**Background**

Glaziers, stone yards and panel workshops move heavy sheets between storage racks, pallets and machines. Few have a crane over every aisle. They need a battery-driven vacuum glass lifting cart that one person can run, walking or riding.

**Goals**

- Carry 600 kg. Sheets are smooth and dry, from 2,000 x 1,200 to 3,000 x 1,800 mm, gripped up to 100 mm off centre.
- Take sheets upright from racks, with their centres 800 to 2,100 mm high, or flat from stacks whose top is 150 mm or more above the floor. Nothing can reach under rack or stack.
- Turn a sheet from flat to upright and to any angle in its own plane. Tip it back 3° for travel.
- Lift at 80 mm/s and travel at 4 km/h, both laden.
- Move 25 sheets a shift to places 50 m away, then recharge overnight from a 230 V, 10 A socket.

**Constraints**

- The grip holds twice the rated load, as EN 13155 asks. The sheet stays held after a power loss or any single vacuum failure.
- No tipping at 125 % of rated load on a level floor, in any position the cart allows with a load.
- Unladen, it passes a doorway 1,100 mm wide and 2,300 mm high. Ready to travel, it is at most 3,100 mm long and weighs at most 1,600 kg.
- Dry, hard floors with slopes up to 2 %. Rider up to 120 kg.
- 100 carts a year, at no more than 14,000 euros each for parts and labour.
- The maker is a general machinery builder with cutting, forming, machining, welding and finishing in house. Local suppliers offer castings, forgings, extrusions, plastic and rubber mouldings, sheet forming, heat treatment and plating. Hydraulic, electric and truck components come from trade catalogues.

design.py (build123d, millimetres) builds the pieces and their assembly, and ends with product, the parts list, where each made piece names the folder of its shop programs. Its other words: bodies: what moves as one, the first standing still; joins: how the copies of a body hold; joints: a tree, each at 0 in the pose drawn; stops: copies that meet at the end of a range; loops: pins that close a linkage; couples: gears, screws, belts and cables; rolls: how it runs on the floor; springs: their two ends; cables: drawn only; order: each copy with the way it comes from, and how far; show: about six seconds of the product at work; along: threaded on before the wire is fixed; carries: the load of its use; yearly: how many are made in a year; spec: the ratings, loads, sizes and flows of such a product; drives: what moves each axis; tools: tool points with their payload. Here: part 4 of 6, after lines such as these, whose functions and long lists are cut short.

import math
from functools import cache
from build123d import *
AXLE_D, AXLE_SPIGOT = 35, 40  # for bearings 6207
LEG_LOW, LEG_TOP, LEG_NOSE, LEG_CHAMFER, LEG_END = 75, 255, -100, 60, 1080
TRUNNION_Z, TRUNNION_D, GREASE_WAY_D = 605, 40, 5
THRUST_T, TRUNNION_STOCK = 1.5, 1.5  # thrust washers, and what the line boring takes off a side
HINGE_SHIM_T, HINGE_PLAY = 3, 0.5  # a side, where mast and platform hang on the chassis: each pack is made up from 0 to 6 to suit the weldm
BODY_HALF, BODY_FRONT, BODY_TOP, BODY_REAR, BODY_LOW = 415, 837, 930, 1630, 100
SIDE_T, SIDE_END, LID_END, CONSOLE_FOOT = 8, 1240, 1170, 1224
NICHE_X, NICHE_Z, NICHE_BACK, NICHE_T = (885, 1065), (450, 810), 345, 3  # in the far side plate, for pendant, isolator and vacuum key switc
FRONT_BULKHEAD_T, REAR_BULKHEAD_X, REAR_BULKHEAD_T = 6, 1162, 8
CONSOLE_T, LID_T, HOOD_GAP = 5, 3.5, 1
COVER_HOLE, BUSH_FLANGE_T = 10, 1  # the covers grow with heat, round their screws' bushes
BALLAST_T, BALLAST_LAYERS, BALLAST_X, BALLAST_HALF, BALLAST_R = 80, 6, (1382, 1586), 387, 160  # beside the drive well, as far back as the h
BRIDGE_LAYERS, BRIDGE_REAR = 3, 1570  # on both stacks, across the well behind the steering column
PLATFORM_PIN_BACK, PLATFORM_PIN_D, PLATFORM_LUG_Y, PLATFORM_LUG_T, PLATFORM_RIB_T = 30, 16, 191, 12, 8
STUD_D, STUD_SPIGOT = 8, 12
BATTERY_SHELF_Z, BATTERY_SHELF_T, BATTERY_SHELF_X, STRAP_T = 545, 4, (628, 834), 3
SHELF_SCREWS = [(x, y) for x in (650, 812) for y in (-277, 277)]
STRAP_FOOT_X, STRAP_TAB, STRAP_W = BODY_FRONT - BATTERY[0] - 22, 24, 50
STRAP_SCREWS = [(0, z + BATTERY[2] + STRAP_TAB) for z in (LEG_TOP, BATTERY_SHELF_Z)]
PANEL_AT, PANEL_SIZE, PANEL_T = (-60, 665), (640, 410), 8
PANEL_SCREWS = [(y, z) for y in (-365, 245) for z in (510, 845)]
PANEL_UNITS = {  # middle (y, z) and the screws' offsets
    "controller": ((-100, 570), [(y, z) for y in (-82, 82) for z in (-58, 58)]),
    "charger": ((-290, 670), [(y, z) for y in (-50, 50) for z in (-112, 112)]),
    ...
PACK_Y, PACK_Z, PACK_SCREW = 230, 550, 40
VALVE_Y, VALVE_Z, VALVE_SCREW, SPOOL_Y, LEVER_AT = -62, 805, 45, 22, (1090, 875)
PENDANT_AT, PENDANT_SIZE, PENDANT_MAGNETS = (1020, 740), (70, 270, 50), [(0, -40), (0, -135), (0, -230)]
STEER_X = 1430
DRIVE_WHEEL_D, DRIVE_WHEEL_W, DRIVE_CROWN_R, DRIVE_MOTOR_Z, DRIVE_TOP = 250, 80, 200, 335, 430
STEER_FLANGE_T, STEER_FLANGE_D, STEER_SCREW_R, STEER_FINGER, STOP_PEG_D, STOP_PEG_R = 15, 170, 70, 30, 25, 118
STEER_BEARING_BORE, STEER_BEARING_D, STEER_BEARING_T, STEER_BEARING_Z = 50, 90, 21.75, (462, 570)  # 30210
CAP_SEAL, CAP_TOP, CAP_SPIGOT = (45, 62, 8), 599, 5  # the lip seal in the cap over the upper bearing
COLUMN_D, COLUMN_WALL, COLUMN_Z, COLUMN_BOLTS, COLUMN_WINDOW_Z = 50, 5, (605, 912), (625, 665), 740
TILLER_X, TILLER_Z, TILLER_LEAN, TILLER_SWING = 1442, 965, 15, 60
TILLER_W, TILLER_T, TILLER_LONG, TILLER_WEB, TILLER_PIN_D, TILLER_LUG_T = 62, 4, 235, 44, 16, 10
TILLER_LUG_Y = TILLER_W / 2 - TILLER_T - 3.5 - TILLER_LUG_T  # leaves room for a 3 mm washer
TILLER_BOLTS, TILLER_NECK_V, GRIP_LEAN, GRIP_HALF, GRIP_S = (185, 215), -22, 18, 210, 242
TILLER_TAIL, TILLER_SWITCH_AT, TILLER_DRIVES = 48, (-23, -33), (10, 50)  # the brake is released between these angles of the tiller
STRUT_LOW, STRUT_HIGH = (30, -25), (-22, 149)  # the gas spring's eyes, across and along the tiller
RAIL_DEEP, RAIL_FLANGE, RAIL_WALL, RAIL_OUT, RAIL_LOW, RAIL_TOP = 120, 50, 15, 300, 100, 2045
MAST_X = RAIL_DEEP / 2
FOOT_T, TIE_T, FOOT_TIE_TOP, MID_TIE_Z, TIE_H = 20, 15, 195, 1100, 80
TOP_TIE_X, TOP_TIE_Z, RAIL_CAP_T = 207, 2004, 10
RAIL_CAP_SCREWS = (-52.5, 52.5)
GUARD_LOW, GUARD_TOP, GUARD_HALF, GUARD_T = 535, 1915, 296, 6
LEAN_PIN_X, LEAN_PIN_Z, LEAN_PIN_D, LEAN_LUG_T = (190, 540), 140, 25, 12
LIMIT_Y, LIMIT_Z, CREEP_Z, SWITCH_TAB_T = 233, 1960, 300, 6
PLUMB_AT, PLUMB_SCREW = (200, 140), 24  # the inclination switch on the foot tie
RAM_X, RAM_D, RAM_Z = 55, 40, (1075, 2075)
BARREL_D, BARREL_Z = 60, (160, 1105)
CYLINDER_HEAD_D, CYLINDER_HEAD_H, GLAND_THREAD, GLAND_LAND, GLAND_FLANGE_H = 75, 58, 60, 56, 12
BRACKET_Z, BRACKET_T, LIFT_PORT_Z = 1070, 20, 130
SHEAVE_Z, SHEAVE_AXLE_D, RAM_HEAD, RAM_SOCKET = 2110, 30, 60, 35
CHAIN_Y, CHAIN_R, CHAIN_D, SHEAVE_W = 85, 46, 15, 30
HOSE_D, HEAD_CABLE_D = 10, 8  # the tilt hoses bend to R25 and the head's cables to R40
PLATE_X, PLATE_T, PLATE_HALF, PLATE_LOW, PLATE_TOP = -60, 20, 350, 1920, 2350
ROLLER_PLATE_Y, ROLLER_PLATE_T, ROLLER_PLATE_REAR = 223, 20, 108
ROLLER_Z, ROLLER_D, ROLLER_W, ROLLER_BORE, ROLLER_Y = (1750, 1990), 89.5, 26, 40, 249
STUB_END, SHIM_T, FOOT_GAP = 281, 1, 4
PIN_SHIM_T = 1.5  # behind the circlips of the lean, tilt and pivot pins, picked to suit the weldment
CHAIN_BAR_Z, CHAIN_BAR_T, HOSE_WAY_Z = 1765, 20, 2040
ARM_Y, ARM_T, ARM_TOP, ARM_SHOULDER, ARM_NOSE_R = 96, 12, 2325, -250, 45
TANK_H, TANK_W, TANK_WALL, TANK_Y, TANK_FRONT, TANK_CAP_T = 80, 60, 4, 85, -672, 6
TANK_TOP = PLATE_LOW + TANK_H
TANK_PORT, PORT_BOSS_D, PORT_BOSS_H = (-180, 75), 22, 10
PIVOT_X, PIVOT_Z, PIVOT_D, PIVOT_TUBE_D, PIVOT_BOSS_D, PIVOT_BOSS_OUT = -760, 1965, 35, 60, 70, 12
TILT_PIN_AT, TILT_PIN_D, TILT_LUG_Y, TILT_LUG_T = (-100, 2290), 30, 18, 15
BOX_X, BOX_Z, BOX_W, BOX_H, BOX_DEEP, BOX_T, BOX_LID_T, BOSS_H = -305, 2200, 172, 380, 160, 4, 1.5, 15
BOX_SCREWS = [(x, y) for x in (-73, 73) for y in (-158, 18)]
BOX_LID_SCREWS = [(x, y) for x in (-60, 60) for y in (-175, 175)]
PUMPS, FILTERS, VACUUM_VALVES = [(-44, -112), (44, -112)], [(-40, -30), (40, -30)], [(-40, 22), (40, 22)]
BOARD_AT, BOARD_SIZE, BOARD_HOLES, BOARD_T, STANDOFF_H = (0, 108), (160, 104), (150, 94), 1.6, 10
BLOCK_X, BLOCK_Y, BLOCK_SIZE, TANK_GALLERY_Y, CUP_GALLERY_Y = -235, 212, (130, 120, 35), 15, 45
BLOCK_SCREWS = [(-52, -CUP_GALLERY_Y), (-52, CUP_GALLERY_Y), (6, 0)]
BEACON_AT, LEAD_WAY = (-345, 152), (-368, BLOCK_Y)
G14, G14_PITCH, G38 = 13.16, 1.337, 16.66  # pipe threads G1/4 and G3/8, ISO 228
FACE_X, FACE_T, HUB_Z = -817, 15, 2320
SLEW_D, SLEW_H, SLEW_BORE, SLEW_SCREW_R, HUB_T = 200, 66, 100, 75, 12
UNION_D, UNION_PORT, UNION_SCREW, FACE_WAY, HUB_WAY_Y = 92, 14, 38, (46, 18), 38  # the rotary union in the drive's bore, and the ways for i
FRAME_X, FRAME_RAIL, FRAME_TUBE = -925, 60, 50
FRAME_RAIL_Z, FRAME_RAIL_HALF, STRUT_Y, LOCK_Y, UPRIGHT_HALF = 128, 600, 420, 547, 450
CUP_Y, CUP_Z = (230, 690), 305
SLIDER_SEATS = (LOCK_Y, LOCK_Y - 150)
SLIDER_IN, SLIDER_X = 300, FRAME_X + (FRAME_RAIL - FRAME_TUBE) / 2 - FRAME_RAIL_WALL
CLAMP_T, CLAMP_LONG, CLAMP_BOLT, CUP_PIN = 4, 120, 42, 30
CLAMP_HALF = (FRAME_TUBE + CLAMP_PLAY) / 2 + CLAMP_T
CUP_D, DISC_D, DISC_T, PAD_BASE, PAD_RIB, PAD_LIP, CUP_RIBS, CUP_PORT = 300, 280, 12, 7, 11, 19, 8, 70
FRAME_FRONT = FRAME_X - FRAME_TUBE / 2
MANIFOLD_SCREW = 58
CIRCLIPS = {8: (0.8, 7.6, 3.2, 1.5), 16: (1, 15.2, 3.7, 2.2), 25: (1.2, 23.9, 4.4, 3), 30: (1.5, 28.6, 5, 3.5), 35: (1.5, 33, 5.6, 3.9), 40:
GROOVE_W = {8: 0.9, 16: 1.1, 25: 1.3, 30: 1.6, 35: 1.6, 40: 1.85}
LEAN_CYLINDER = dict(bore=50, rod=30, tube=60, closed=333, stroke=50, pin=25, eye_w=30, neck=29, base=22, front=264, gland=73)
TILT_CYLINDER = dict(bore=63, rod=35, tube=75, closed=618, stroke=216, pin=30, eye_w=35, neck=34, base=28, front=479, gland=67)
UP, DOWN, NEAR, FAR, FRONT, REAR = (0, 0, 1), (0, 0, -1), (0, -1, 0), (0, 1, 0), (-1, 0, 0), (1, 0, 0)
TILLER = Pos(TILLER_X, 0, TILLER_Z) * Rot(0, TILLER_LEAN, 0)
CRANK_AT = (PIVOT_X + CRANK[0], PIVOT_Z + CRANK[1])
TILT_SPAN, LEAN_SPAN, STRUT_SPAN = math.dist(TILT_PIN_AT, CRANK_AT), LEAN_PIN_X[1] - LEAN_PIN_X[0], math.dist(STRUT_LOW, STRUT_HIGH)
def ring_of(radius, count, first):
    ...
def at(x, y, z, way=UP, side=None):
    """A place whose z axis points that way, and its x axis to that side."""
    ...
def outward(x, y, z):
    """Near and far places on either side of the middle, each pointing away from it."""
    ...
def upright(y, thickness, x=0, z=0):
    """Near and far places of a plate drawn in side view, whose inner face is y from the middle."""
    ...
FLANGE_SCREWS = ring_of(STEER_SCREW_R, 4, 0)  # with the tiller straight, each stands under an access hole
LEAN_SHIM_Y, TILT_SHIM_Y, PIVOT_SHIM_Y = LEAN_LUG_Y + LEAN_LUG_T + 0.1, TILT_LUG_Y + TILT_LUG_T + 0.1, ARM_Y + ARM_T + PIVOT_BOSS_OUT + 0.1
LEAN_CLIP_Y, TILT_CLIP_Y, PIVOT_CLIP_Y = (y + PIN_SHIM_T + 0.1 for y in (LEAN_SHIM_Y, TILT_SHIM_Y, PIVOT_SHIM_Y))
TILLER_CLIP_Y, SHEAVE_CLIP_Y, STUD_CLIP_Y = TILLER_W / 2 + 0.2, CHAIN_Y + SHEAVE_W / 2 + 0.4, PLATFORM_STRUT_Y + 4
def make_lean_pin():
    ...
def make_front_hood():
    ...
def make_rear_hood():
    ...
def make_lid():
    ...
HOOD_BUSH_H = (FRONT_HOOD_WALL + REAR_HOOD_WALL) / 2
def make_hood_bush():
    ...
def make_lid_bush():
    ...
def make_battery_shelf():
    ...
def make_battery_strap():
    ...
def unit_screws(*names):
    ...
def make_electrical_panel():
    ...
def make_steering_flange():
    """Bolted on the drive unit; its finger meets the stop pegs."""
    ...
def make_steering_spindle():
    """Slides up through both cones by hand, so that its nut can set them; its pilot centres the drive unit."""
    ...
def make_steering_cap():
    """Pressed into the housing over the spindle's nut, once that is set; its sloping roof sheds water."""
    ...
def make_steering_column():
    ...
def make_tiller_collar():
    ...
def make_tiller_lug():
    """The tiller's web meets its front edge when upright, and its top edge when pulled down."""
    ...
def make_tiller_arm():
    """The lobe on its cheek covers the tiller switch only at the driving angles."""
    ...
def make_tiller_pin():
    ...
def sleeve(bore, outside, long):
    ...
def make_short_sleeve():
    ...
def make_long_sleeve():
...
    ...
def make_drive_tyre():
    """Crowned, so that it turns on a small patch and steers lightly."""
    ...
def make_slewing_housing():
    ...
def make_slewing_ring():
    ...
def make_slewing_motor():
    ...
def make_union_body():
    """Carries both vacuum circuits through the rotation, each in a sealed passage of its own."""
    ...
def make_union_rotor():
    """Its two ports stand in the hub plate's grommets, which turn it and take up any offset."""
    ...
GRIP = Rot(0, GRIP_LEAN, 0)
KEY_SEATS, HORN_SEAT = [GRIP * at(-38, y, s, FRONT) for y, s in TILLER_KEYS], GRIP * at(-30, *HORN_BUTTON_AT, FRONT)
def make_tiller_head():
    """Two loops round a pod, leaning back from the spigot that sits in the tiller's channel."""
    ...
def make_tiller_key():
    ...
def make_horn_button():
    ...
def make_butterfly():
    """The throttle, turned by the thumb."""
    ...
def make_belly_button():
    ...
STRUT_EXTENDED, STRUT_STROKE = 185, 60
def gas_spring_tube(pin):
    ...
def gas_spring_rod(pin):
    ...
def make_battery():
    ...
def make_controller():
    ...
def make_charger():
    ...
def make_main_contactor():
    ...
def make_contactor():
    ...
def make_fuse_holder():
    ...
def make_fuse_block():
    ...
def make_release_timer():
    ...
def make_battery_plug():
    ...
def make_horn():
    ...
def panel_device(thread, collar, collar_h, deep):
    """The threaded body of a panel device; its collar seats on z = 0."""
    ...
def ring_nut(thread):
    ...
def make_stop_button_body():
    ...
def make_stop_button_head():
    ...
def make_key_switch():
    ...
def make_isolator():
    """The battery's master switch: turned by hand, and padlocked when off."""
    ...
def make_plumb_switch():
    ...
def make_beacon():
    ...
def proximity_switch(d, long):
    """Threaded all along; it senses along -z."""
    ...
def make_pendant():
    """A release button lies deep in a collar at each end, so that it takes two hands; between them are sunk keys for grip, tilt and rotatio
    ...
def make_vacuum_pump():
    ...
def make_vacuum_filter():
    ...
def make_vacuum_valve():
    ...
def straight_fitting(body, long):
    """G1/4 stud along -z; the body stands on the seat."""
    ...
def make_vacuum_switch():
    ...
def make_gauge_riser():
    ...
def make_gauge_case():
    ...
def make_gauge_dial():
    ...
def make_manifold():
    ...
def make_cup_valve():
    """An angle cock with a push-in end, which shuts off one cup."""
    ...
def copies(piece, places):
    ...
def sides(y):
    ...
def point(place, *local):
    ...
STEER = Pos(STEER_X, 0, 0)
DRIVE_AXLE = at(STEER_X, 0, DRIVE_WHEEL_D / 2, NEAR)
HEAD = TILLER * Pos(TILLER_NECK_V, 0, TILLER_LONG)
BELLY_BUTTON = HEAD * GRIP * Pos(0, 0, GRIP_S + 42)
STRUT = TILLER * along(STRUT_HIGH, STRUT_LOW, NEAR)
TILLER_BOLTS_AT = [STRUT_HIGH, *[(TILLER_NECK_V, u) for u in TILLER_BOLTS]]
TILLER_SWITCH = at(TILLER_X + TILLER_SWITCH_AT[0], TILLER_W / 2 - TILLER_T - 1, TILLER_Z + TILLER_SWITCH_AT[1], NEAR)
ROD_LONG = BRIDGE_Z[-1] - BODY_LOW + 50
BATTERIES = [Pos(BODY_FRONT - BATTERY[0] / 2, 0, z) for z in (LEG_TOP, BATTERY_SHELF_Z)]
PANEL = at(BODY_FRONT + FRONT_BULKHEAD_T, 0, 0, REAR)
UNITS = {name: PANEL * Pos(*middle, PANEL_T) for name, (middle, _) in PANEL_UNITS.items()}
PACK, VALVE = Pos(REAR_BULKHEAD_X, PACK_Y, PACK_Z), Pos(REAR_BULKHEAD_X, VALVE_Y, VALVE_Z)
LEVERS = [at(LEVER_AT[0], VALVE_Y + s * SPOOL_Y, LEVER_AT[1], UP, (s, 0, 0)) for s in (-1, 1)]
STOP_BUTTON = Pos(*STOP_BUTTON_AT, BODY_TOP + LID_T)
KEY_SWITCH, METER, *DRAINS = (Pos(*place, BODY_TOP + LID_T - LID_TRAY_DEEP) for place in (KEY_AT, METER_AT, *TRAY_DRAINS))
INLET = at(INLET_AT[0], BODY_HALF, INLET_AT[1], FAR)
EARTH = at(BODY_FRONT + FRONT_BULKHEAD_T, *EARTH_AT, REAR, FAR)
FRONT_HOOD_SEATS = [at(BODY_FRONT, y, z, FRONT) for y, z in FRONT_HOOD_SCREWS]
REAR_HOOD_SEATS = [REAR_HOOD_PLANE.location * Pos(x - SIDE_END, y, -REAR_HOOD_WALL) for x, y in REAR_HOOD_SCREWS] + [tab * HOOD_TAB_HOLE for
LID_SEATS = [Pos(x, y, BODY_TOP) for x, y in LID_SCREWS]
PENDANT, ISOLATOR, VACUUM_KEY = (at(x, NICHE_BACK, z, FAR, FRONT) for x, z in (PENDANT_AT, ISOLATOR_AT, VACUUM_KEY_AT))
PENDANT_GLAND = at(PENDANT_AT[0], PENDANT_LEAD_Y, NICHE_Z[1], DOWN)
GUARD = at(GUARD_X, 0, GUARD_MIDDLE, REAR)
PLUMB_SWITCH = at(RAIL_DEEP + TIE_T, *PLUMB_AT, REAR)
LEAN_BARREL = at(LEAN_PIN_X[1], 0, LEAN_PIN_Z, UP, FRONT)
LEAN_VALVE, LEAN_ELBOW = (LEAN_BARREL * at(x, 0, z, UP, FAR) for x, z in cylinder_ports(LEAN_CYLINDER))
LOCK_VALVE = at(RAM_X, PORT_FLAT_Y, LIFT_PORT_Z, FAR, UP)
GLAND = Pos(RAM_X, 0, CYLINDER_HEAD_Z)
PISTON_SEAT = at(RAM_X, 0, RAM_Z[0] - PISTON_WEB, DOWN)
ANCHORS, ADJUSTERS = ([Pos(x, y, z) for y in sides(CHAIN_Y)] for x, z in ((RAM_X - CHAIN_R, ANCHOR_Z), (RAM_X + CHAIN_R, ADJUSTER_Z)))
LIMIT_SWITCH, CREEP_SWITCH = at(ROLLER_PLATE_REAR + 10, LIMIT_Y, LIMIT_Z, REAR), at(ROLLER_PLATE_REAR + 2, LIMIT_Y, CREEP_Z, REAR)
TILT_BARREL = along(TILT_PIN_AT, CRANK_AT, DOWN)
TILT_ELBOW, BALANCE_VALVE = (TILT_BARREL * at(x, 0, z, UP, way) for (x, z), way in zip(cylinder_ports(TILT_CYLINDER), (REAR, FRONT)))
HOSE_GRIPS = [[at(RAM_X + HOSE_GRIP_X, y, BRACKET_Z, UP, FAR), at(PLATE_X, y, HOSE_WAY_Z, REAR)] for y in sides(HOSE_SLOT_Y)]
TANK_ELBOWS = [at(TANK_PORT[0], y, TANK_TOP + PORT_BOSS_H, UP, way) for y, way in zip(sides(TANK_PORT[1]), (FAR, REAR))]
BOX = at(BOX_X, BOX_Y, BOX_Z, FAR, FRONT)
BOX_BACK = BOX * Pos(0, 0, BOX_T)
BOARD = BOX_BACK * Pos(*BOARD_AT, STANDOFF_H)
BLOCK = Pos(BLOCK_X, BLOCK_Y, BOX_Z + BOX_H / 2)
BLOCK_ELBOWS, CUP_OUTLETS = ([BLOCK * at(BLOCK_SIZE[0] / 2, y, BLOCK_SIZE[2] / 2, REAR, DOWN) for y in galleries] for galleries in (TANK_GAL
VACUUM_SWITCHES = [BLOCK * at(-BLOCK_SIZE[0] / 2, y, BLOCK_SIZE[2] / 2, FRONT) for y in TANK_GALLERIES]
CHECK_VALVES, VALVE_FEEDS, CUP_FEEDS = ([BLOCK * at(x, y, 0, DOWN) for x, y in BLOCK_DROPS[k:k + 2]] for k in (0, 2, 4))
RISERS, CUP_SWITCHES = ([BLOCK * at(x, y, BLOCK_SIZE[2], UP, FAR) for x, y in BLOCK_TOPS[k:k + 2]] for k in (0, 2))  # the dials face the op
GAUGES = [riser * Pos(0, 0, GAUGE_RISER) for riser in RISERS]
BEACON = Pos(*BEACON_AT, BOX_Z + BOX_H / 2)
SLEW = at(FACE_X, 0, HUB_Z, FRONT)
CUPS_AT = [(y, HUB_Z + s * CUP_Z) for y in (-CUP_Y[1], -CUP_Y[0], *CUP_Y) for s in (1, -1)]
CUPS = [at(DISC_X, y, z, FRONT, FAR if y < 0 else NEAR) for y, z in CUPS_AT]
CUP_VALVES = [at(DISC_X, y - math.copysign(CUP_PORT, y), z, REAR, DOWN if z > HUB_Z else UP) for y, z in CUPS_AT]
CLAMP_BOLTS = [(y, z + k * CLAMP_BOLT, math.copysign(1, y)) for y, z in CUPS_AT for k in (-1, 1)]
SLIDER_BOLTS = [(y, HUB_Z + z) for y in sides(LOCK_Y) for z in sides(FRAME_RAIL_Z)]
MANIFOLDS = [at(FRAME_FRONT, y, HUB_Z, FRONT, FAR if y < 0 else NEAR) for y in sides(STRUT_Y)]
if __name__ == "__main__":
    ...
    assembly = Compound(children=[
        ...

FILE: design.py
        *copies(make_steering_bearing_cone(), [at(STEER_X, 0, STEER_BEARING_Z[0] + STEER_BEARING_T, DOWN), at(STEER_X, 0, STEER_BEARING_Z[1] - STEER_BEARING_T)]),  # Steering bearing cone
        at(STEER_X, 0, STEER_BEARING_Z[0] - 2, DOWN) * shaft_seal(65, STEER_BEARING_D, 10),  # Spindle seal-1
        STEER * make_steering_spindle(),  # Steering spindle-1
        Pos(STEER_X, 0, DRIVE_TOP) * make_steering_flange(),  # Steering flange-1
        Pos(STEER_X, 0, STEER_BEARING_Z[1]) * make_spindle_nut(),  # Spindle nut-1
        STEER * make_steering_cap(),  # Steering cap-1
        at(STEER_X, 0, CAP_TOP, DOWN) * shaft_seal(*CAP_SEAL),  # Cap seal-1
        *copies(screw("cap", 12, 30), [STEER * Pos(x, y, DRIVE_TOP + STEER_FLANGE_T) for x, y in FLANGE_SCREWS]),  # Flange screw
        STEER * make_drive_gearbox(),  # Drive gearbox-1
        STEER * make_drive_motor(),  # Drive motor-1
        STEER * make_drive_brake(),  # Drive brake-1
        DRIVE_AXLE * make_drive_wheel_hub(),  # Drive wheel hub-1
        DRIVE_AXLE * make_drive_tyre(),  # Drive tyre-1
        STEER * make_steering_column(),  # Steering column-1
        *copies(screw("hexagon", 10, 65), [at(STEER_X, -COLUMN_D / 2, z, NEAR) for z in COLUMN_BOLTS]),  # Column bolt
        *copies(nut(10, True), [at(STEER_X, COLUMN_D / 2, z, FAR) for z in COLUMN_BOLTS]),  # Column nut
        Pos(STEER_X, 0, COLUMN_Z[1]) * make_tiller_collar(),  # Tiller collar-1
        *copies(make_tiller_lug(), upright(TILLER_LUG_Y, TILLER_LUG_T, TILLER_X, TILLER_Z)),  # Tiller lug
        TILLER_SWITCH * proximity_switch(8, 18),  # Tiller switch-1
        at(TILLER_X + TILLER_SWITCH_AT[0], TILLER_LUG_Y, TILLER_Z + TILLER_SWITCH_AT[1], NEAR) * thin_nut(8, 13),  # Tiller switch nut-1
        *copies(make_cable_bush(), [at(STEER_X - COLUMN_D / 2, 0, COLUMN_WINDOW_Z, FRONT)] + [SLEW * Pos(y, 0, SLEW_H + HUB_T) for y in sides(HUB_WAY_Y)]),  # Cable bush
        TILLER * at(-TILLER_WEB, 0, 0, REAR, UP) * make_tiller_arm(),  # Tiller arm-1
        at(TILLER_X, 0, TILLER_Z, FAR) * make_tiller_pin(),  # Tiller pin-1
        *copies(sleeve(17, 30, 3), outward(TILLER_X, TILLER_LUG_Y + TILLER_LUG_T, TILLER_Z)),  # Tiller washer
        *copies(circlip(TILLER_PIN_D), outward(TILLER_X, TILLER_CLIP_Y, TILLER_Z)),  # Tiller circlip
        HEAD * make_tiller_head(),  # Tiller head-1
        *copies(make_butterfly(), [HEAD * GRIP * place for place in outward(0, 56, GRIP_S)]),  # Throttle
        BELLY_BUTTON * make_belly_button(),  # Belly button-1
        *copies(make_tiller_key(), [HEAD * seat for seat in KEY_SEATS]),  # Tiller key
        HEAD * HORN_SEAT * make_horn_button(),  # Horn button-1
        *copies(screw("cap", 6, 70), [TILLER * at(v, -TILLER_W / 2, u, NEAR) for v, u in TILLER_BOLTS_AT]),  # Tiller bolt
        *copies(nut(6, True), [TILLER * at(v, TILLER_W / 2, u, FAR) for v, u in TILLER_BOLTS_AT]),  # Tiller nut
        STRUT * gas_spring_tube(6),  # Gas spring tube-1
        STRUT * Pos(STRUT_SPAN - STRUT_EXTENDED, 0, 0) * gas_spring_rod(6),  # Gas spring rod-1
        TILLER * at(STRUT_LOW[0], -25, STRUT_LOW[1], FAR) * dowel(6, 50),  # Gas spring pin-1
        *copies(make_short_sleeve(), [TILLER * place for place in outward(STRUT_LOW[0], 3.2, STRUT_LOW[1])]),  # Short sleeve
        *copies(make_long_sleeve(), [TILLER * place for place in outward(STRUT_HIGH[0], 3.2, STRUT_HIGH[1])]),  # Long sleeve

        *copies(make_battery(), BATTERIES),  # Battery
        Pos(0, 0, LEG_TOP) * make_battery_shelf(),  # Battery shelf-1
        *copies(screw("cap", 6, 10), [Pos(x, y, LEG_TOP + BATTERY_SHELF_T) for x, y in SHELF_SCREWS]),  # Shelf screw
        *copies(make_battery_strap(), [Pos(BODY_FRONT, 0, z) for z in (LEG_TOP, BATTERY_SHELF_Z)]),  # Battery strap
        *copies(screw("cap", 6, 10), [Pos(STRAP_FOOT_X, 0, LEG_TOP + STRAP_T)] + [at(BODY_FRONT - STRAP_T, y, z, FRONT) for y, z in STRAP_SCREWS]),  # Strap screw
        Pos(STRAP_FOOT_X, 0, BATTERY_SHELF_Z + STRAP_T) * screw("cap", 6, 16),  # Strap bolt-1
        at(STRAP_FOOT_X, 0, BATTERY_SHELF_Z - BATTERY_SHELF_T, DOWN) * nut(6, True),  # Strap nut-1
        PANEL * make_electrical_panel(),  # Electrical panel-1
        *copies(screw("cap", 6, 14), [PANEL * Pos(y, z, PANEL_T) for y, z in PANEL_SCREWS]),  # Panel screw
        EARTH * make_earth_terminal(),  # Earth terminal-1
        EARTH * Pos(0, 0, 1) * sleeve(6.4, 11, 1),  # Earth washer-1
        EARTH * Pos(0, 0, 2) * screw("cap", 6, 8),  # Earth screw-1
        UNITS["controller"] * make_controller(),  # Traction controller-1
        UNITS["charger"] * make_charger(),  # Charger-1
        UNITS["main contactor"] * make_main_contactor(),  # Main contactor-1
        UNITS["pump contactor"] * make_contactor(),  # Contactor-1
        UNITS["fuse block"] * make_fuse_block(),  # Fuse block-1
        UNITS["fuse"] * make_fuse_holder(),  # Main fuse-1
        UNITS["plug"] * make_battery_plug(),  # Battery plug-1
        UNITS["horn"] * make_horn(),  # Horn-1
        UNITS["timer"] * make_release_timer(),  # Release timer-1
        *copies(screw("cap", 5, 10), [PANEL * Pos(y, z, PANEL_T + 4) for y, z in unit_screws(*PANEL_UNITS)]),  # Unit screw
        PACK * make_pack_block(),  # Pump block-1
        PACK * make_pack_motor(),  # Pump motor-1
        PACK * make_pack_tank(),  # Oil tank-1
        PACK * make_pack_tilt_valve(),  # Tilt valve-1
        *copies(screw("cap", 10, 25), [PACK * at(REAR_BULKHEAD_T, y, 0, REAR) for y in sides(PACK_SCREW)]),  # Pack screw
        VALVE * make_hand_valve(),  # Hand valve-1
        VALVE * RELIEF_SEAT * make_lift_relief_valve(),  # Lift relief valve-1
        *copies(make_valve_lever(), LEVERS),  # Valve lever
        *copies(screw("cap", 8, 20), [VALVE * at(REAR_BULKHEAD_T, y, 0, REAR) for y in sides(VALVE_SCREW)]),  # Valve screw
        PENDANT * make_pendant(),  # Pendant-1
        *copies(sleeve(0, 25, 5), [PENDANT * Pos(*place) for place in PENDANT_MAGNETS]),  # Pendant magnet
        PENDANT_GLAND * make_cable_gland(),  # Cable gland-1
        PENDANT_GLAND * at(0, 0, -NICHE_T, DOWN) * thin_nut(20, 26),  # Cable gland nut-1
        ISOLATOR * make_isolator(),  # Battery isolator-1
        ISOLATOR * at(0, 0, -NICHE_T, DOWN) * ring_nut(52),  # Isolator nut-1
        VACUUM_KEY * make_key_switch(),  # Vacuum key switch-1

        Pos(0, 0, 0) * make_front_hood(),  # Front hood-1
        Pos(0, 0, 0) * make_rear_hood(),  # Rear hood-1
        *copies(make_hood_bush(), FRONT_HOOD_SEATS + REAR_HOOD_SEATS),  # Hood bush
        *copies(screw("button", 5, 10), [seat * Pos(0, 0, HOOD_BUSH_H + BUSH_FLANGE_T) for seat in FRONT_HOOD_SEATS]),  # Front hood screw
        *copies(screw("button", 5, 10), [seat * Pos(0, 0, HOOD_BUSH_H + BUSH_FLANGE_T) for seat in REAR_HOOD_SEATS]),  # Rear hood screw
        Pos(0, 0, BODY_TOP) * make_lid(),  # Lid-1
        *copies(make_lid_bush(), LID_SEATS),  # Lid bush
        *copies(screw("button", 5, 10), [seat * Pos(0, 0, LID_T + BUSH_FLANGE_T) for seat in LID_SEATS]),  # Lid screw
        INLET * panel_device(22, 32, 8, 40),  # Mains inlet-1
        *copies(make_tray_drain(), DRAINS),  # Tray drain
        STOP_BUTTON * make_stop_button_body(),  # Stop button body-1
        STOP_BUTTON * make_stop_button_head(),  # Stop button head-1
        KEY_SWITCH * make_key_switch(),  # Key switch-1
        METER * panel_device(52, 58, 5, 45),  # Battery meter-1
        METER * at(0, 0, -LID_T, DOWN) * ring_nut(52),  # Meter nut-1
        *copies(ring_nut(22), [place * at(0, 0, -t, DOWN) for place, t in ((STOP_BUTTON, LID_T), (KEY_SWITCH, LID_T), (BEACON, BOX_T), (INLET, SIDE_T), *[(drain, LID_T) for drain in DRAINS], (VACUUM_KEY, NICHE_T))]),  # Ring nut

        *copies(make_mast_rail(), [Pos(MAST_X, -RAIL_OUT, 0), at(MAST_X, RAIL_OUT, 0, UP, FRONT)]),  # Mast rail
        Pos(MAST_X, 0, RAIL_LOW - FOOT_T) * make_foot_plate(),  # Foot plate-1
        at(RAIL_DEEP, 0, RAIL_LOW - FOOT_T, REAR) * make_foot_tie(),  # Foot tie-1
        at(RAIL_DEEP, 0, MID_TIE_Z, REAR) * make_mid_tie(),  # Mid tie-1
        at(TOP_TIE_X, 0, TOP_TIE_Z, REAR) * make_top_tie(),  # Top tie-1
        *copies(make_top_bracket(), upright(RAIL_OUT, TIE_T, 0, TOP_TIE_Z)),  # Top bracket
        Pos(RAM_X, 0, BRACKET_Z) * make_cylinder_bracket(),  # Cylinder bracket-1
        *copies(make_trunnion_boss(), outward(MAST_X, RAIL_OUT, TRUNNION_Z)),  # Trunnion boss
        *copies(sleeve(TRUNNION_D + 0.1, 50, HINGE_SHIM_T), outward(MAST_X, RAIL_OUT + TRUNNION_BOSS_H, TRUNNION_Z)),  # Trunnion shim
        *copies(sleeve(TRUNNION_D + 0.2, 60, THRUST_T), outward(MAST_X, RAIL_OUT + TRUNNION_BOSS_H + HINGE_SHIM_T, TRUNNION_Z)),  # Thrust washer
        *copies(make_trunnion_pin(), outward(MAST_X, RAIL_OUT, TRUNNION_Z)),  # Trunnion pin
        *copies(screw("cap", 12, 70), outward(MAST_X, TRUNNION_SCREW_Y, TRUNNION_Z)),  # Trunnion screw
        *copies(make_guard_rail(), [at(GUARD_X, -GUARD_HALF, GUARD_MIDDLE, UP, FAR), at(GUARD_X, GUARD_HALF, GUARD_MIDDLE, DOWN, NEAR)]),  # Guard rail
        GUARD * make_mast_guard(),  # Mast guard-1
        *copies(make_guard_bush(), [GUARD * Pos(*place) for place in GUARD_SCREWS]),  # Guard bush
        *copies(screw("button", 5, 12), [GUARD * Pos(*place, GUARD_T + BUSH_FLANGE_T) for place in GUARD_SCREWS]),  # Guard screw
        *copies(make_rail_cap(), [Pos(MAST_X, y, RAIL_TOP) for y in sides(RAIL_OUT - RAIL_FLANGE / 2)]),  # Rail cap
        *copies(screw("cap", 8, 20), [Pos(MAST_X + x, y, RAIL_TOP + RAIL_CAP_T) for y in sides(RAIL_OUT - RAIL_FLANGE / 2) for x in RAIL_CAP_SCREWS]),  # Rail cap screw
        *copies(make_switch_tab(), [at(RAIL_DEEP, LIMIT_Y, z, REAR) for z in (LIMIT_Z, CREEP_Z)]),  # Switch tab
        *copies(proximity_switch(12, 50), [LIMIT_SWITCH, CREEP_SWITCH]),  # Limit switch
        *copies(thin_nut(12, 17), [at(RAIL_DEEP + SWITCH_TAB_T, LIMIT_Y, z, REAR) for z in (LIMIT_Z, CREEP_Z)]),  # Limit switch nut
        PLUMB_SWITCH * make_plumb_switch(),  # Plumb switch-1
        *copies(screw("cap", 5, 12), [PLUMB_SWITCH * Pos(x, 0, 4) for x in sides(PLUMB_SCREW)]),  # Plumb switch screw
        LEAN_BARREL * cylinder_barrel(LEAN_CYLINDER),  # Lean cylinder barrel-1
        LEAN_BARREL * Pos(LEAN_SPAN - LEAN_CYLINDER["closed"], 0, 0) * cylinder_rod(LEAN_CYLINDER),  # Lean cylinder rod-1
        *copies(make_lean_pin(), [at(x, 0, LEAN_PIN_Z, FAR) for x in LEAN_PIN_X]),  # Lean pin
        *copies(sleeve(LEAN_PIN_D + 0.1, 35, PIN_SHIM_T), [place for x in LEAN_PIN_X for place in outward(x, LEAN_SHIM_Y, LEAN_PIN_Z)]),  # Lean shim
        *copies(circlip(LEAN_PIN_D), [place for x in LEAN_PIN_X for place in outward(x, LEAN_CLIP_Y, LEAN_PIN_Z)]),  # Lean circlip
        LEAN_ELBOW * make_oil_elbow(),  # Lean elbow-1
        LOCK_VALVE * make_lift_lock_valve(),  # Lift lock valve-1

        Pos(RAM_X, 0, RAIL_LOW) * make_cylinder_base(),  # Cylinder base-1
        Pos(RAM_X, 0, BARREL_Z[0]) * make_lift_cylinder_barrel(),  # Lift cylinder barrel-1
        GLAND * make_cylinder_head(),  # Cylinder head-1
        at(RAM_X, 0, RAIL_LOW - FOOT_T, DOWN) * sleeve(13, 35, 5),  # Base washer-1
        at(RAM_X, 0, RAIL_LOW - FOOT_T - 5, DOWN) * screw("hexagon", 12, 25),  # Base screw-1
        GLAND * make_gland(),  # Gland-1
        GLAND * Pos(0, 0, O_RING_Z + 2) * make_gland_o_ring(),  # Gland O-ring-1
        GLAND * at(0, 0, ROD_SEAL_Z, DOWN) * make_rod_seal(),  # Rod seal-1
        GLAND * Pos(0, 0, WIPER_Z) * make_wiper(),  # Wiper-1
        Pos(RAM_X, 0, RAM_Z[0]) * make_ram(),  # Ram-1
        Pos(RAM_X, 0, RAM_Z[0]) * make_piston(),  # Piston-1
        at(RAM_X, 0, RAM_Z[0] + PISTON_SEAL_Z + SEAL_GROOVE, DOWN) * make_rod_seal(),  # Piston seal-1
        PISTON_SEAT * make_bonded_seal_ring(),  # Bonded seal ring-1
        PISTON_SEAT * make_bonded_seal_lip(),  # Bonded seal lip-1
        PISTON_SEAT * Pos(0, 0, 1.5) * screw("cap", 12, 100),  # Piston screw-1
        Pos(RAM_X, 0, SHEAVE_Z) * make_ram_head(),  # Ram head-1
        *copies(screw("set", 8, 10), [at(RAM_X - RAM_D / 2 - 10, 0, SHEAVE_Z + RAM_SET_SCREW_Z, FRONT), Pos(RAM_X, 0, SHEAVE_Z + SHEAVE_AXLE_D / 2 + 10)]),  # Set screw
        at(RAM_X, 0, SHEAVE_Z, FAR) * make_sheave_axle(),  # Sheave axle-1
        *copies(make_hose_pulley(), outward(RAM_X, PULLEY_Y, SHEAVE_Z)),  # Hose pulley
        *copies(make_sheave(), outward(RAM_X, CHAIN_Y - SHEAVE_W / 2, SHEAVE_Z)),  # Sheave
        *copies(bush(SHEAVE_AXLE_D, SHEAVE_W), outward(RAM_X, CHAIN_Y - SHEAVE_W / 2, SHEAVE_Z)),  # Sheave bush
        *copies(circlip(SHEAVE_AXLE_D), outward(RAM_X, SHEAVE_CLIP_Y, SHEAVE_Z)),  # Sheave circlip
        *copies(chain_anchor(ADJUSTER_LONG), ADJUSTERS),  # Chain adjuster
        *copies(nut(16), [Pos(RAM_X + CHAIN_R, y, BRACKET_Z + BRACKET_T) for y in sides(CHAIN_Y)]),  # Adjuster nut
        *copies(chain_anchor(ANCHOR_LONG), ANCHORS),  # Chain anchor
        *copies(nut(16, True), [at(RAM_X + s * CHAIN_R, y, z, DOWN) for s, z in ((1, BRACKET_Z), (-1, CHAIN_BAR_Z)) for y in sides(CHAIN_Y)]),  # Anchor nut
        *copies(twin_grommet(HOSE_D), HOSE_GRIPS[0]),  # Hose grommet
        *copies(twin_grommet(HEAD_CABLE_D), HOSE_GRIPS[1]),  # Cable grommet

        at(PLATE_X, 0, (PLATE_LOW + PLATE_TOP) / 2, REAR) * make_carriage_plate(),  # Carriage plate-1
        *copies(make_roller_plate(), upright(ROLLER_PLATE_Y, ROLLER_PLATE_T)),  # Roller plate
        *copies(make_roller_stub(), [place for z in ROLLER_Z for place in outward(MAST_X, STUB_Y, z)]),  # Roller stub
        *copies(bearing_ring(ROLLER_BORE, ROLLER_D, ROLLER_W, True), [place for z in ROLLER_Z for place in outward(MAST_X, ROLLER_Y, z)]),  # Mast roller inner ring
        *copies(bearing_ring(ROLLER_BORE, ROLLER_D, ROLLER_W, False), [place for z in ROLLER_Z for place in outward(MAST_X, ROLLER_Y, z)]),  # Mast roller
        *copies(circlip(ROLLER_BORE), [place for z in ROLLER_Z for place in outward(MAST_X, ROLLER_Y + ROLLER_W, z)]),  # Roller circlip
        *copies(sleeve(17, 24, SHIM_T), [place for z in ROLLER_Z for place in outward(MAST_X, STUB_END, z)]),  # Guide shim
        *copies(make_side_guide(), [place for z in ROLLER_Z for place in outward(MAST_X, STUB_END + SHIM_T, z)]),  # Side guide
        Pos(0, 0, CHAIN_BAR_Z) * make_chain_bar(),  # Chain bar-1
        *copies(make_arm_plate(), upright(ARM_Y, ARM_T)),  # Arm plate

        *copies(make_pivot_boss(), outward(PIVOT_X, ARM_Y + ARM_T, PIVOT_Z)),  # Pivot boss
        Pos(PLATE_X, -TANK_Y, TANK_TOP - TANK_H / 2) * make_near_tank(),  # Near tank-1
        Pos(PLATE_X, TANK_Y, TANK_TOP - TANK_H / 2) * make_far_tank(),  # Far tank-1
        *copies(make_tank_cap(), [at(TANK_FRONT, y, TANK_TOP - TANK_H / 2, FRONT) for y in sides(TANK_Y)]),  # Tank cap
        *copies(make_port_boss(), [Pos(TANK_PORT[0], y, TANK_TOP) for y in sides(TANK_PORT[1])]),  # Port boss
        *copies(make_tilt_lug(), upright(TILT_LUG_Y, TILT_LUG_T, *TILT_PIN_AT)),  # Tilt lug
        TILT_BARREL * cylinder_barrel(TILT_CYLINDER),  # Tilt cylinder barrel-1
        TILT_BARREL * Pos(TILT_SPAN - TILT_CYLINDER["closed"], 0, 0) * cylinder_rod(TILT_CYLINDER),  # Tilt cylinder rod-1
        TILT_ELBOW * make_oil_elbow(),  # Tilt elbow-1
        *copies(make_counterbalance_valve(), [BALANCE_VALVE, LEAN_VALVE]),  # Counterbalance valve
        *copies(make_tilt_pin(), [at(x, 0, z, FAR) for x, z in (TILT_PIN_AT, CRANK_AT)]),  # Tilt pin
        *copies(sleeve(TILT_PIN_D + 0.1, 42, PIN_SHIM_T), [place for x, z in (TILT_PIN_AT, CRANK_AT) for place in outward(x, TILT_SHIM_Y, z)]),  # Tilt shim
        *copies(circlip(TILT_PIN_D), [place for x, z in (TILT_PIN_AT, CRANK_AT) for place in outward(x, TILT_CLIP_Y, z)]),  # Tilt circlip
        at(PIVOT_X, 0, PIVOT_Z, FAR) * make_pivot_pin(),  # Pivot pin-1
        *copies(screw("set", 6, 16), [at(PIVOT_X - PIVOT_D / 2 - 16, y, PIVOT_Z, FRONT) for y in sides(ARM_Y + ARM_T + PIVOT_BOSS_OUT / 2)]),  # Pivot set screw
        *copies(sleeve(PIVOT_D + 0.1, 45, PIN_SHIM_T), outward(PIVOT_X, PIVOT_SHIM_Y, PIVOT_Z)),  # Pivot shim
        *copies(circlip(PIVOT_D), outward(PIVOT_X, PIVOT_CLIP_Y, PIVOT_Z)),  # Pivot circlip

        *copies(make_weld_boss(), [BOX * Pos(x, y, -BOSS_H) for x, y in BOX_SCREWS]),  # Weld boss
        BOX * make_vacuum_box(),  # Vacuum box-1
        *copies(screw("cap", 6, 12), [BOX_BACK * Pos(*place) for place in BOX_SCREWS]),  # Box screw
        BOX * Pos(0, 0, BOX_DEEP) * make_box_cover(),  # Box cover-1
        *copies(screw("button", 4, 6), [BOX * Pos(*place, BOX_DEEP + BOX_LID_T) for place in BOX_LID_SCREWS]),  # Box cover screw
        BOX * Pos(*BOX_INLET) * grommet(30, BOX_T),  # Inlet grommet-1
        BOX * at(BOX_OUTLET[0], -BOX_H / 2, BOX_OUTLET[1], NEAR) * make_cable_bush(),  # Outlet grommet-1
        Pos(*LEAD_WAY, BOX_Z + BOX_H / 2) * make_cable_bush(),  # Lead grommet-1
        *copies(make_vacuum_pump(), [BOX_BACK * Pos(*place) for place in PUMPS]),  # Vacuum pump
        *copies(make_vacuum_filter(), [BOX_BACK * Pos(*place) for place in FILTERS]),  # Vacuum filter
        *copies(make_vacuum_valve(), [BOX_BACK * Pos(*place) for place in VACUUM_VALVES]),  # Vacuum valve
        *copies(screw("cap", 4, 8), [BOX_BACK * Pos(*place, 3) for place in BOX_UNIT_SCREWS]),  # Box unit screw
        *copies(make_standoff(), [BOX_BACK * Pos(*place) for place in BOX_BOARD_HOLES]),  # Standoff
        BOARD * make_relay_board(),  # Relay board-1
        *copies(screw("cap", 3, 6), [BOX_BACK * Pos(*place, STANDOFF_H + BOARD_T) for place in BOX_BOARD_HOLES]),  # Board screw
        BLOCK * make_vacuum_block(),  # Vacuum block-1
        *copies(screw("cap", 4, 40), [BLOCK * Pos(x, y, BLOCK_SIZE[2]) for x, y in BLOCK_SCREWS]),  # Block screw
        *copies(elbow(G14, 16, 16, 24), TANK_ELBOWS + BLOCK_ELBOWS),  # Vacuum elbow
        *copies(straight_fitting(15, 32), CHECK_VALVES),  # Check valve
        *copies(straight_fitting(14, 20), VALVE_FEEDS + CUP_FEEDS + CUP_OUTLETS),  # Vacuum fitting
        *copies(make_vacuum_switch(), VACUUM_SWITCHES),  # Vacuum switch
        *copies(make_vacuum_switch(), CUP_SWITCHES),  # Cup switch
        *copies(make_gauge_riser(), RISERS),  # Gauge riser
        *copies(make_gauge_case(), GAUGES),  # Gauge case
        *copies(make_gauge_dial(), GAUGES),  # Gauge dial
        BEACON * make_beacon(),  # Beacon-1

        at(FACE_X, 0, HUB_Z, REAR) * make_face_plate(),  # Face plate-1
        *copies(make_crank_cheek(), upright(TILT_LUG_Y, TILT_LUG_T, PIVOT_X, PIVOT_Z)),  # Crank cheek
        at(PIVOT_X, 0, PIVOT_Z, FAR) * make_pivot_tube(),  # Pivot tube-1
        *copies(bush(PIVOT_D, 30), outward(PIVOT_X, PIVOT_TUBE_HALF - 30, PIVOT_Z)),  # Pivot bush
        SLEW * make_slewing_housing(),  # Slewing housing-1
        SLEW * make_slewing_motor(),  # Slewing motor-1
        SLEW * make_slewing_ring(),  # Slewing ring-1
        *copies(screw("cap", 12, 30), [SLEW * at(x, y, -FACE_T, DOWN) for x, y in ring_of(SLEW_SCREW_R, 6, 30)]),  # Slewing screw
        SLEW * make_union_body(),  # Union body-1
        SLEW * make_union_rotor(),  # Union rotor-1
        *copies(screw("cap", 6, 25), [SLEW * at(0, y, -FACE_T, DOWN) for y in sides(UNION_SCREW)]),  # Union screw
        SLEW * Pos(0, 0, SLEW_H) * make_hub_plate(),  # Hub plate-1
        *copies(screw("cap", 12, 30), [SLEW * Pos(x, y, SLEW_H + HUB_T) for x, y in ring_of(SLEW_SCREW_R, 6, 0)]),  # Hub screw
        *copies(make_frame_rail(), [at(FRAME_X, 0, HUB_Z + z, FAR) for z in sides(FRAME_RAIL_Z)]),  # Frame rail
        *copies(make_frame_strut(), [Pos(FRAME_X, y, HUB_Z) for y in sides(STRUT_Y)]),  # Frame strut
        Pos(FRAME_X, 0, HUB_Z) * make_centre_strut(),  # Centre strut-1
        at(FRAME_FRONT, 0, HUB_Z, FRONT) * make_rivet_nut(),  # Rivet nut-1
        at(FRAME_FRONT - 1.5, 0, HUB_Z, FRONT) * make_buffer(),  # Buffer-1
        *copies(make_inner_upright(), [at(FRAME_X, y, HUB_Z, way) for y in sides(CUP_Y[0]) for way in (UP, DOWN)]),  # Inner upright
        *copies(make_outer_upright(), [Pos(FRAME_X, y, HUB_Z) for y in sides(CUP_Y[1])]),  # Outer upright
        *copies(make_frame_slider(), [place for z in sides(FRAME_RAIL_Z) for place in outward(SLIDER_X, 0, HUB_Z + z)]),  # Frame slider
        *copies(make_slider_sleeve(), [at(SLIDER_X - FRAME_TUBE / 2, y, HUB_Z + z, REAR) for seat in SLIDER_SEATS for z in sides(FRAME_RAIL_Z) for y in sides(seat)]),  # Slider sleeve
        *copies(screw("cap", 12, 70), [at(SLIDER_X - FRAME_TUBE / 2, y, z, FRONT) for y, z in SLIDER_BOLTS]),  # Slider bolt
        *copies(nut(12, True), [at(FRAME_X + FRAME_RAIL / 2, y, z, REAR) for y, z in SLIDER_BOLTS]),  # Slider nut
        *copies(make_manifold(), MANIFOLDS),  # Manifold
        *copies(screw("cap", 4, 8), [manifold * Pos(0, y, 4) for manifold in MANIFOLDS for y in sides(MANIFOLD_SCREW)]),  # Manifold screw

        *copies(make_cup_clamp(), [at(FRAME_FRONT - CLAMP_T, y, z, REAR, UP) for y, z in CUPS_AT]),  # Cup clamp
        *copies(screw("cap", 8, 75), [at(FRAME_X, y + s * CLAMP_HALF, z, (0, s, 0)) for y, z, s in CLAMP_BOLTS]),  # Clamp bolt
        *copies(nut(8, True), [at(FRAME_X, y - s * CLAMP_HALF, z, (0, -s, 0)) for y, z, s in CLAMP_BOLTS]),  # Clamp nut
        *copies(make_stem_guide(), [at(FRAME_FRONT - CLAMP_T, y, z, FRONT) for y, z in CUPS_AT]),  # Stem guide
        *copies(make_cup_spring(), [cup * at(0, 0, 0, DOWN) for cup in CUPS]),  # Cup spring
        *copies(make_cup_stem(), [cup * at(0, 0, 0, DOWN) for cup in CUPS]),  # Cup stem
        *copies(sleeve(13, 35, 5), [cup * at(0, 0, -STEM_LONG, DOWN) for cup in CUPS]),  # Stem washer
        *copies(nut(12, True), [cup * at(0, 0, -STEM_LONG - 5, DOWN) for cup in CUPS]),  # Stem nut
        *copies(make_cup_disc(), CUPS),  # Cup disc
        *copies(screw("countersunk", 10, 25), [cup * Pos(0, 0, DISC_T) for cup in CUPS]),  # Disc screw
        *copies(dowel(8, 60), [cup * at(0, CUP_PIN, DISC_T - 2, DOWN) for cup in CUPS]),  # Cup pin
        *copies(make_cup_pad(), CUPS),  # Cup pad
        *copies(make_cup_valve(), CUP_VALVES),  # Cup valve
    ])


# ---------------------------------------------------------------- Product

S235, S355, C45, ALUMINIUM = "mild steel S235", "structural steel S355", "steel C45", "aluminium 6061-T6"
GREEN, BLACK, ZINC = "#58d648 paint", "#1c1e24 paint", "zinc steel"
COARSE = {3: 0.5, 4: 0.7, 5: 0.8, 6: 1, 8: 1.25, 10: 1.5, 12: 1.75, 16: 2, G14: G14_PITCH, G38: G14_PITCH}


def thread(male, d, start, end, pitch=None):
    return {"male": male, "d": d, "pitch": pitch or COARSE[d], "from": list(start), "to": list(end)}


def stud(d, long, pitch=None):
    """A male thread from the seat down."""
    return [thread(True, d, (0, 0, 0), (0, 0, -long), pitch)]


def tapped(d, places, depth, way=DOWN):
    return [thread(False, d, place, Vector(place) + Vector(way) * depth) for place in places]


def ties(male, long, *parts):
    return [thread(male, 6, point(place), point(place, 0, 0, -long)) for part in parts for place in PACK_TIES[part]]


MADE = [  # material, finish, and the number of each piece
    (S355, GREEN, {"Leg plate": 2, "Mast post": 2, "Post rib": 2, "Post boss": 2, "Stub axle": 2, "Cross beam": 1, "Lean lug": 4, "Drive deck": 1, "Stop peg": 2, "Platform lug": 2, "Lug stud": 1,
                   "Hub plate": 1, "Frame rail": 2, "Frame strut": 2, "Centre strut": 1, "Inner upright": 4, "Outer upright": 2, "Frame slider": 4, "Slider sleeve": 8}),
    (S235, GREEN, {"Near leg cover": 1, "Far leg cover": 1, "Deck": 1, "Front bulkhead": 1, "Side plate": 1, "Far side plate": 1, "Rear bulkhead": 1, "Well wall": 2, "Ballast shelf": 2, "Bumper": 1, "Console back": 1, "Hood tab": 2,
                   "Niche": 1, "Niche end": 2}),
    (S355, BLACK, {"Mast rail": 2, "Foot plate": 1, "Foot tie": 1, "Mid tie": 1, "Top tie": 1, "Top bracket": 2, "Cylinder bracket": 1, "Trunnion boss": 2, "Rail cap": 2, "Cylinder base": 1, "Lift cylinder barrel": 1,
                   "Cylinder head": 1, "Ram head": 1, "Carriage plate": 1, "Roller plate": 2, "Roller stub": 4, "Chain bar": 1, "Arm plate": 2, "Pivot boss": 2, "Near tank": 1, "Far tank": 1, "Tank cap": 2, "Tilt lug": 2,
                   "Face plate": 1, "Crank cheek": 2, "Pivot tube": 1, "Steering housing": 1, "Steering spindle": 1, "Steering flange": 1, "Steering column": 1, "Tiller collar": 1, "Tiller lug": 2, "Tiller arm": 1,
                   "Platform": 1, "Platform rib": 2, "Rib stud": 1}),
    (S235, BLACK, {"Ballast plate": 2 * BALLAST_LAYERS, "Ballast bridge": BRIDGE_LAYERS, "Battery shelf": 1, "Battery strap": 2, "Weld boss": 4, "Port boss": 2, "Switch tab": 2, "Guard rail": 2}),
    ("PC", "clear", {"Mast guard": 1}),
    ("steel DC01", "#45484c paint", {"Vacuum box": 1, "Box cover": 1}),
    (S235, ZINC, {"Cup clamp": 8, "Short sleeve": 2, "Long sleeve": 2, "Hood bush": 12, "Lid bush": 4, "Guard bush": len(GUARD_SCREWS)}),
    (C45, ZINC, {"Platform pin": 2, "Tiller pin": 1, "Sheave": 2, "Cup stem": 8}),
    (C45, "nickel", {"Lean pin": 2, "Tilt pin": 2, "Pivot pin": 1, "Sheave axle": 1}),
    (C45, GREEN, {"Trunnion pin": 2}),
    (C45, "chrome", {"Ram": 1}),
    ("cast iron", "steel", {"Gland": 1, "Piston": 1}),
    ("phosphor bronze", "bronze", {"Side guide": 4, "Stem guide": 8}),
    (ALUMINIUM, "aluminium", {"Hub cap": 2, "Steering cap": 1, "Electrical panel": 1, "Cup disc": 8}),
    (ALUMINIUM, "#26282b paint", {"Vacuum block": 1}),
    ("acetal (POM)", "black plastic", {"Hose pulley": 2}),
    ("rubber NBR", "black rubber", {"Cup pad": 8}),
    ("ABS", "#58d648 plastic", {"Front hood": 1, "Rear hood": 1}),
    ("ABS", "#2a2c30 plastic", {"Lid": 1}),
    ("spring steel", ZINC, {"Cup spring": 8}),
    ("FR4", "green plastic", {"Relay board": 1}),
]
PLANNED_THREADS = {
    "Tiller lug": [thread(False, 8, (*TILLER_SWITCH_AT, 0), (*TILLER_SWITCH_AT, TILLER_LUG_T), 1)],
    "Steering spindle": [thread(True, 50, (0, 0, STEER_BEARING_Z[1]), (0, 0, STEER_BEARING_Z[1] + 16), 1.5)],
    "Cylinder head": [thread(False, GLAND_THREAD, (0, 0, 37), (0, 0, CYLINDER_HEAD_H), 1.5)],
    "Gland": [thread(True, GLAND_THREAD, (0, 0, 38), (0, 0, CYLINDER_HEAD_H - 4), 1.5)],
}
STANDARD = {  # screws without a lock nut go in with thread locker
    "Ballast rod": (4, f"ROD M16x{ROD_LONG}"), "Ballast washer": (8, "ISO7089 M16"), "Ballast nut": (8, "ISO7040 M16"), "Housing screw": (4, "ISO4762 M12x30"), "Flange screw": (4, "ISO4762 M12x30"),
    "Column bolt": (2, "ISO4017 M10x65"), "Column nut": (2, "ISO7040 M10"), "Tiller bolt": (3, "ISO4762 M6x70"), "Tiller nut": (3, "ISO7040 M6"), "Tiller washer": (2, "ISO7089 M16"), "Gas spring pin": (1, "ISO2338 6x50"),
    "Shelf screw": (4, "ISO4762 M6x10"), "Strap screw": (3, "ISO4762 M6x10"), "Strap bolt": (1, "ISO4762 M6x16"), "Strap nut": (1, "ISO7040 M6"), "Panel screw": (4, "ISO4762 M6x14"), "Earth screw": (1, "ISO4762 M6x8"),
    "Unit screw": (21, "ISO4762 M5x10"), "Pack screw": (2, "ISO4762 M10x25"), "Valve screw": (2, "ISO4762 M8x20"), "Front hood screw": (4, "ISO7380 M5x10"), "Rear hood screw": (8, "ISO7380 M5x10"),
    "Lid screw": (4, "ISO7380 M5x10"), "Magnet nut": (2, "ISO4032 M6"), "Trunnion screw": (2, "ISO4762 M12x70"), "Guard screw": (len(GUARD_SCREWS), "ISO7380 M5x12"), "Rail cap screw": (4, "ISO4762 M8x20"),
    "Base screw": (1, "ISO4017 M12x25"), "Piston screw": (1, "ISO4762 M12x100"), "Set screw": (2, "ISO4026 M8x10"), "Anchor nut": (4, "ISO7040 M16"), "Adjuster nut": (2, "ISO4032 M16"), "Gland O-ring": (1, "ORING 50.6x3"),
    "Box screw": (4, "ISO4762 M6x12"), "Box cover screw": (4, "ISO7380 M4x6"), "Box unit screw": (12, "ISO4762 M4x8"), "Board screw": (4, "ISO4762 M3x6"), "Block screw": (3, "ISO4762 M4x40"),
    "Slewing screw": (6, "ISO4762 M12x30"), "Hub screw": (6, "ISO4762 M12x30"), "Slider bolt": (4, "ISO4762 M12x70"), "Slider nut": (4, "ISO7040 M12"), "Manifold screw": (4, "ISO4762 M4x8"),
    "Clamp bolt": (16, "ISO4762 M8x75"), "Clamp nut": (16, "ISO7040 M8"), "Stem nut": (8, "ISO7040 M12"), "Disc screw": (8, "ISO10642 M10x25"), "Cup pin": (8, "ISO2338 8x60"),
    "Pendant magnet": (3, "MAGNET 25x5"), "Pivot set screw": (2, "ISO4026 M6x16"), "Union screw": (2, "ISO4762 M6x25"), "Plumb switch screw": (2, "ISO4762 M5x12"),
}
DRIVE_UNIT = "wheel drive motor 24 V 1.5 kW with 24:1 gearbox, speed sensor, spring-applied brake and crowned 250 x 80 wheel"
POWER_PACK = "hydraulic power pack 24 V 2 kW, 7 l/min unloaded and 5 at 180 bar, 5 l tank, relief valve, and open-centre 4/3 solenoid valve behind a 2.2 l/min bypass flow regulator"
SLEWING_DRIVE = "slewing drive with self-locking worm gearbox and 24 V 150 W planetary gear motor, 800 N m; its built-in reversing driver ramps the motor and limits it to 12 A"
UNION = "rotary union for vacuum, two sealed passages, push-in ports for 8 mm tube"
TILLER_HEAD = "tiller head 24 V with throttle, belly switch, horn button and four keys for tilt and rotation"
HAND_VALVE = "monoblock hand valve, two spring-centred spools, each with a switch for either way, 2 l/min restrictors in the second section, G3/8, 250 bar"
GAS_SPRING = "gas spring with eyes 6/15, stroke 60, length 185, 400 N"
PLATFORM_SPRING = "damped gas spring with eyes 6/15, stroke 60, length 185, 200 N"
STOP = "emergency stop switch with 40 mm mushroom head, 2 NC, 24 V 10 A"
OIL_ELBOW = "swivel elbow G3/8 with captive profile seal, 350 bar"
KEY = "key switch, off and on, 24 V 10 A, IP65 with shutter and panel gasket"
GAUGE = "pressure gauge 63, vacuum -1 to 0 bar, G1/4 below"
WHEEL_BEARING, ROLLER, TAPER_BEARING = "ball bearing 6207-2RS, 35 x 72 x 17", "mast roller with full-complement roller bearing, sealed, 40 x 89.5 x 26, 45 kN", "taper roller bearing 30210, 50 x 90 x 21.75"
WHEEL = "polyurethane wheel 210 x 75 on a cast-iron centre, bored for two bearings 6207, 1,100 kg"
HEAVY_WASHER, BONDED_SEAL = "heavy washer DIN 6340 13 x 35 x 5, tempered", "bonded seal M12, 12.7 x 18 x 1.5, nitrile, 400 bar"


def cylinder_name(size):
    return f"hydraulic cylinder {size['bore']}/{size['rod']} x {size['stroke']}, eye ends for {size['pin']} mm pins, 180 bar"


def circlips(count, shaft):
    return count, f"shaft circlip DIN 471 {shaft} x {CIRCLIPS[shaft][0]}, groove {CIRCLIPS[shaft][1]} x {GROOVE_W[shaft]}", "spring steel", "blackened steel", round(shaft ** 2.2 / 550, 1)


def shims(count, bore, outside):
    return count, f"shim ring DIN 988 {bore} x {outside} x {PIN_SHIM_T}, one of a set from 0.1 to 2", "steel", "steel", round(0.006 * PIN_SHIM_T * (outside ** 2 - bore ** 2), 1)


def shim_packs(count, bore, outside):
    return count, f"pack of shim rings DIN 988 {bore} x {outside}, {HINGE_SHIM_T} thick, made up in steps of 0.5", "steel", "steel", round(0.006 * HINGE_SHIM_T * (outside ** 2 - bore ** 2), 1)


BOUGHT = {  # number, name, material, finish, grams, threads
    "Trunnion bush": (2, "wrapped composite bush 40 x 44 x 40 with grease hole", "steel", "bronze", 79),
    "Pivot bush": (2, "wrapped composite bush 35 x 39 x 30", "steel", "bronze", 52),
    "Sheave bush": (2, "wrapped composite bush 30 x 34 x 30", "steel", "bronze", 45),
    "Platform circlip": circlips(4, PLATFORM_PIN_D), "Tiller circlip": circlips(2, TILLER_PIN_D), "Axle circlip": circlips(2, AXLE_D), "Lean circlip": circlips(4, LEAN_PIN_D),
    "Sheave circlip": circlips(2, SHEAVE_AXLE_D), "Roller circlip": circlips(4, ROLLER_BORE), "Tilt circlip": circlips(4, TILT_PIN_D), "Pivot circlip": circlips(2, PIVOT_D),
    "Stud circlip": circlips(2, STUD_D), "Lean shim": shims(4, LEAN_PIN_D, 35), "Tilt shim": shims(4, TILT_PIN_D, 42), "Pivot shim": shims(2, PIVOT_D, 45),
    "Trunnion shim": shim_packs(2, TRUNNION_D, 50), "Platform shim": shim_packs(4, PLATFORM_PIN_D, 22),
    "Thrust washer": (2, f"sintered bronze thrust washer 40.2 x 60 x {THRUST_T}", "bronze", "bronze", 17),
    "Grease nipple": (3, "grease nipple DIN 71412 A M6", "steel", ZINC, 2.5, stud(6, 5.5)),
    "Base washer": (1, HEAVY_WASHER, "steel", ZINC, 32),
    "Stem washer": (8, HEAVY_WASHER, "steel", ZINC, 32),
    "Guide shim": (4, "shim ring DIN 988 17 x 24 x 1, one of a set in steps of 0.1", "steel", "steel", 1.8),
    "Wheel hub": (2, WHEEL, "cast iron", BLACK, 9500),
    "Tyre": (2, WHEEL, "polyurethane", "#d9d44e plastic", 1200),
    "Platform magnet": (2, "neodymium pot magnet 32 x 8 with M6 stud, 340 N", "steel", ZINC, 50, stud(6, CATCH_STUD)),
    "Wheel bearing inner ring": (4, WHEEL_BEARING, "bearing steel 100Cr6", "steel", 140),
    "Wheel bearing outer ring": (4, WHEEL_BEARING, "bearing steel 100Cr6", "steel", 150),
    "Mast roller inner ring": (4, ROLLER, "bearing steel 100Cr6", "steel", 300),
    "Mast roller": (4, ROLLER, "bearing steel 100Cr6", "steel", 500),
    "Steering bearing cup": (2, TAPER_BEARING, "bearing steel 100Cr6", "steel", 178),
    "Steering bearing cone": (2, TAPER_BEARING, "bearing steel 100Cr6", "steel", 362),
    "Spindle seal": (1, "radial shaft seal 65 x 90 x 10, NBR", "rubber NBR", "black rubber", 45),
    "Cap seal": (1, "radial shaft seal 45 x 62 x 8 with dust lip, NBR", "rubber NBR", "black rubber", 20),
    "Spindle nut": (1, "self-locking shaft nut M50 x 1.5, 70 x 14", "steel", "blackened steel", 170, [thread(False, 50, (0, 0, 0), (0, 0, 14), 1.5)]),
    "Drive gearbox": (1, DRIVE_UNIT, "cast iron", "dark grey paint", 19000, tapped(12, [(x, y, DRIVE_TOP) for x, y in FLANGE_SCREWS], 18)),
    "Drive motor": (1, DRIVE_UNIT, "aluminium", "black paint", 13000),
    "Drive brake": (1, DRIVE_UNIT, "steel", ZINC, 2400),
    "Drive wheel hub": (1, DRIVE_UNIT, "cast iron", "dark grey paint", 11000),
    "Drive tyre": (1, DRIVE_UNIT, "polyurethane", "#d9d44e plastic", 1700),
    "Tiller head": (1, TILLER_HEAD, "PA6-GF30", "black plastic", 1500),
    "Throttle": (2, TILLER_HEAD, "PA6-GF30", "light grey plastic", 40),
    "Belly button": (1, TILLER_HEAD, "PA6-GF30", "red plastic", 35),
    "Tiller key": (4, TILLER_HEAD, "PA6-GF30", "light grey plastic", 6),
    "Horn button": (1, TILLER_HEAD, "PA6-GF30", "red plastic", 2),
    "Tiller switch": (1, "inductive switch M8 x 1, 24 V, 2 mm", "brass", "nickel", 5, [thread(True, 8, (0, 0, 0), (0, 0, 18), 1)]),
    "Limit switch": (2, "inductive switch M12 x 1, 24 V, 4 mm", "brass", "nickel", 30, [thread(True, 12, (0, 0, 0), (0, 0, 50), 1)]),
    "Plumb switch": (1, "inclination switch 24 V, one axis, damped, set point taught to 0.2 degree, IP67", "PBT-GF30", "black plastic", 50),
    "Tiller switch nut": (1, "thin nut M8 x 1", "brass", "nickel", 3, [thread(False, 8, (0, 0, 0), (0, 0, 4), 1)]),
    "Limit switch nut": (2, "thin nut M12 x 1", "brass", "nickel", 5, [thread(False, 12, (0, 0, 0), (0, 0, 4), 1)]),
    "Cable bush": (3, "push-in cable grommet for a 20 mm hole", "rubber NBR", "black rubber", 2),
    "Battery grommet": (1, "rubber grommet for a 60 mm hole", "rubber NBR", "black rubber", 8),
    "Hose grommet": (2, "slit twin grommet for a 36 x 18 slot, two 10 mm hoses", "rubber NBR", "black rubber", 13),
    "Cable grommet": (2, "slit twin grommet for a 36 x 18 slot, two 8 mm cables", "rubber NBR", "black rubber", 14),
    "Bulkhead edge trim": (1, "rubber edge trim for 8 mm plate, 430 long", "rubber NBR", "black rubber", 19),
    "Deck edge trim": (1, "rubber edge trim for 6 mm plate, 985 long", "rubber NBR", "black rubber", 38),
    "Cable gland": (1, "cable gland M20 x 1.5, long thread, cable 7 to 13 mm, nylon", "PA6", "black plastic", 14, stud(20, 15, 1.5)),
    "Cable gland nut": (1, "thin nut M20 x 1.5", "brass", "nickel", 9, [thread(False, 20, (0, 0, 0), (0, 0, 4), 1.5)]),
    "Gas spring tube": (1, GAS_SPRING, "steel", "black paint", 53),
    "Gas spring rod": (1, GAS_SPRING, "steel", "chrome", 27),
    "Platform spring tube": (1, PLATFORM_SPRING, "steel", "black paint", 53),
    "Platform spring rod": (1, PLATFORM_SPRING, "steel", "chrome", 27),
    "Battery": (2, "valve-regulated gel battery 12 V 150 Ah, 485 x 172 x 240", "PP", "dark grey plastic", 45000),
    "Traction controller": (1, "AC traction controller 24 V 200 A with brake, contactor and valve drivers", "aluminium", "black plastic", 1700),
    "Charger": (1, "built-in battery charger 560 W for 24 V, isolated from the mains, fused at input and output, with drive interlock", "aluminium", "aluminium", 2400),
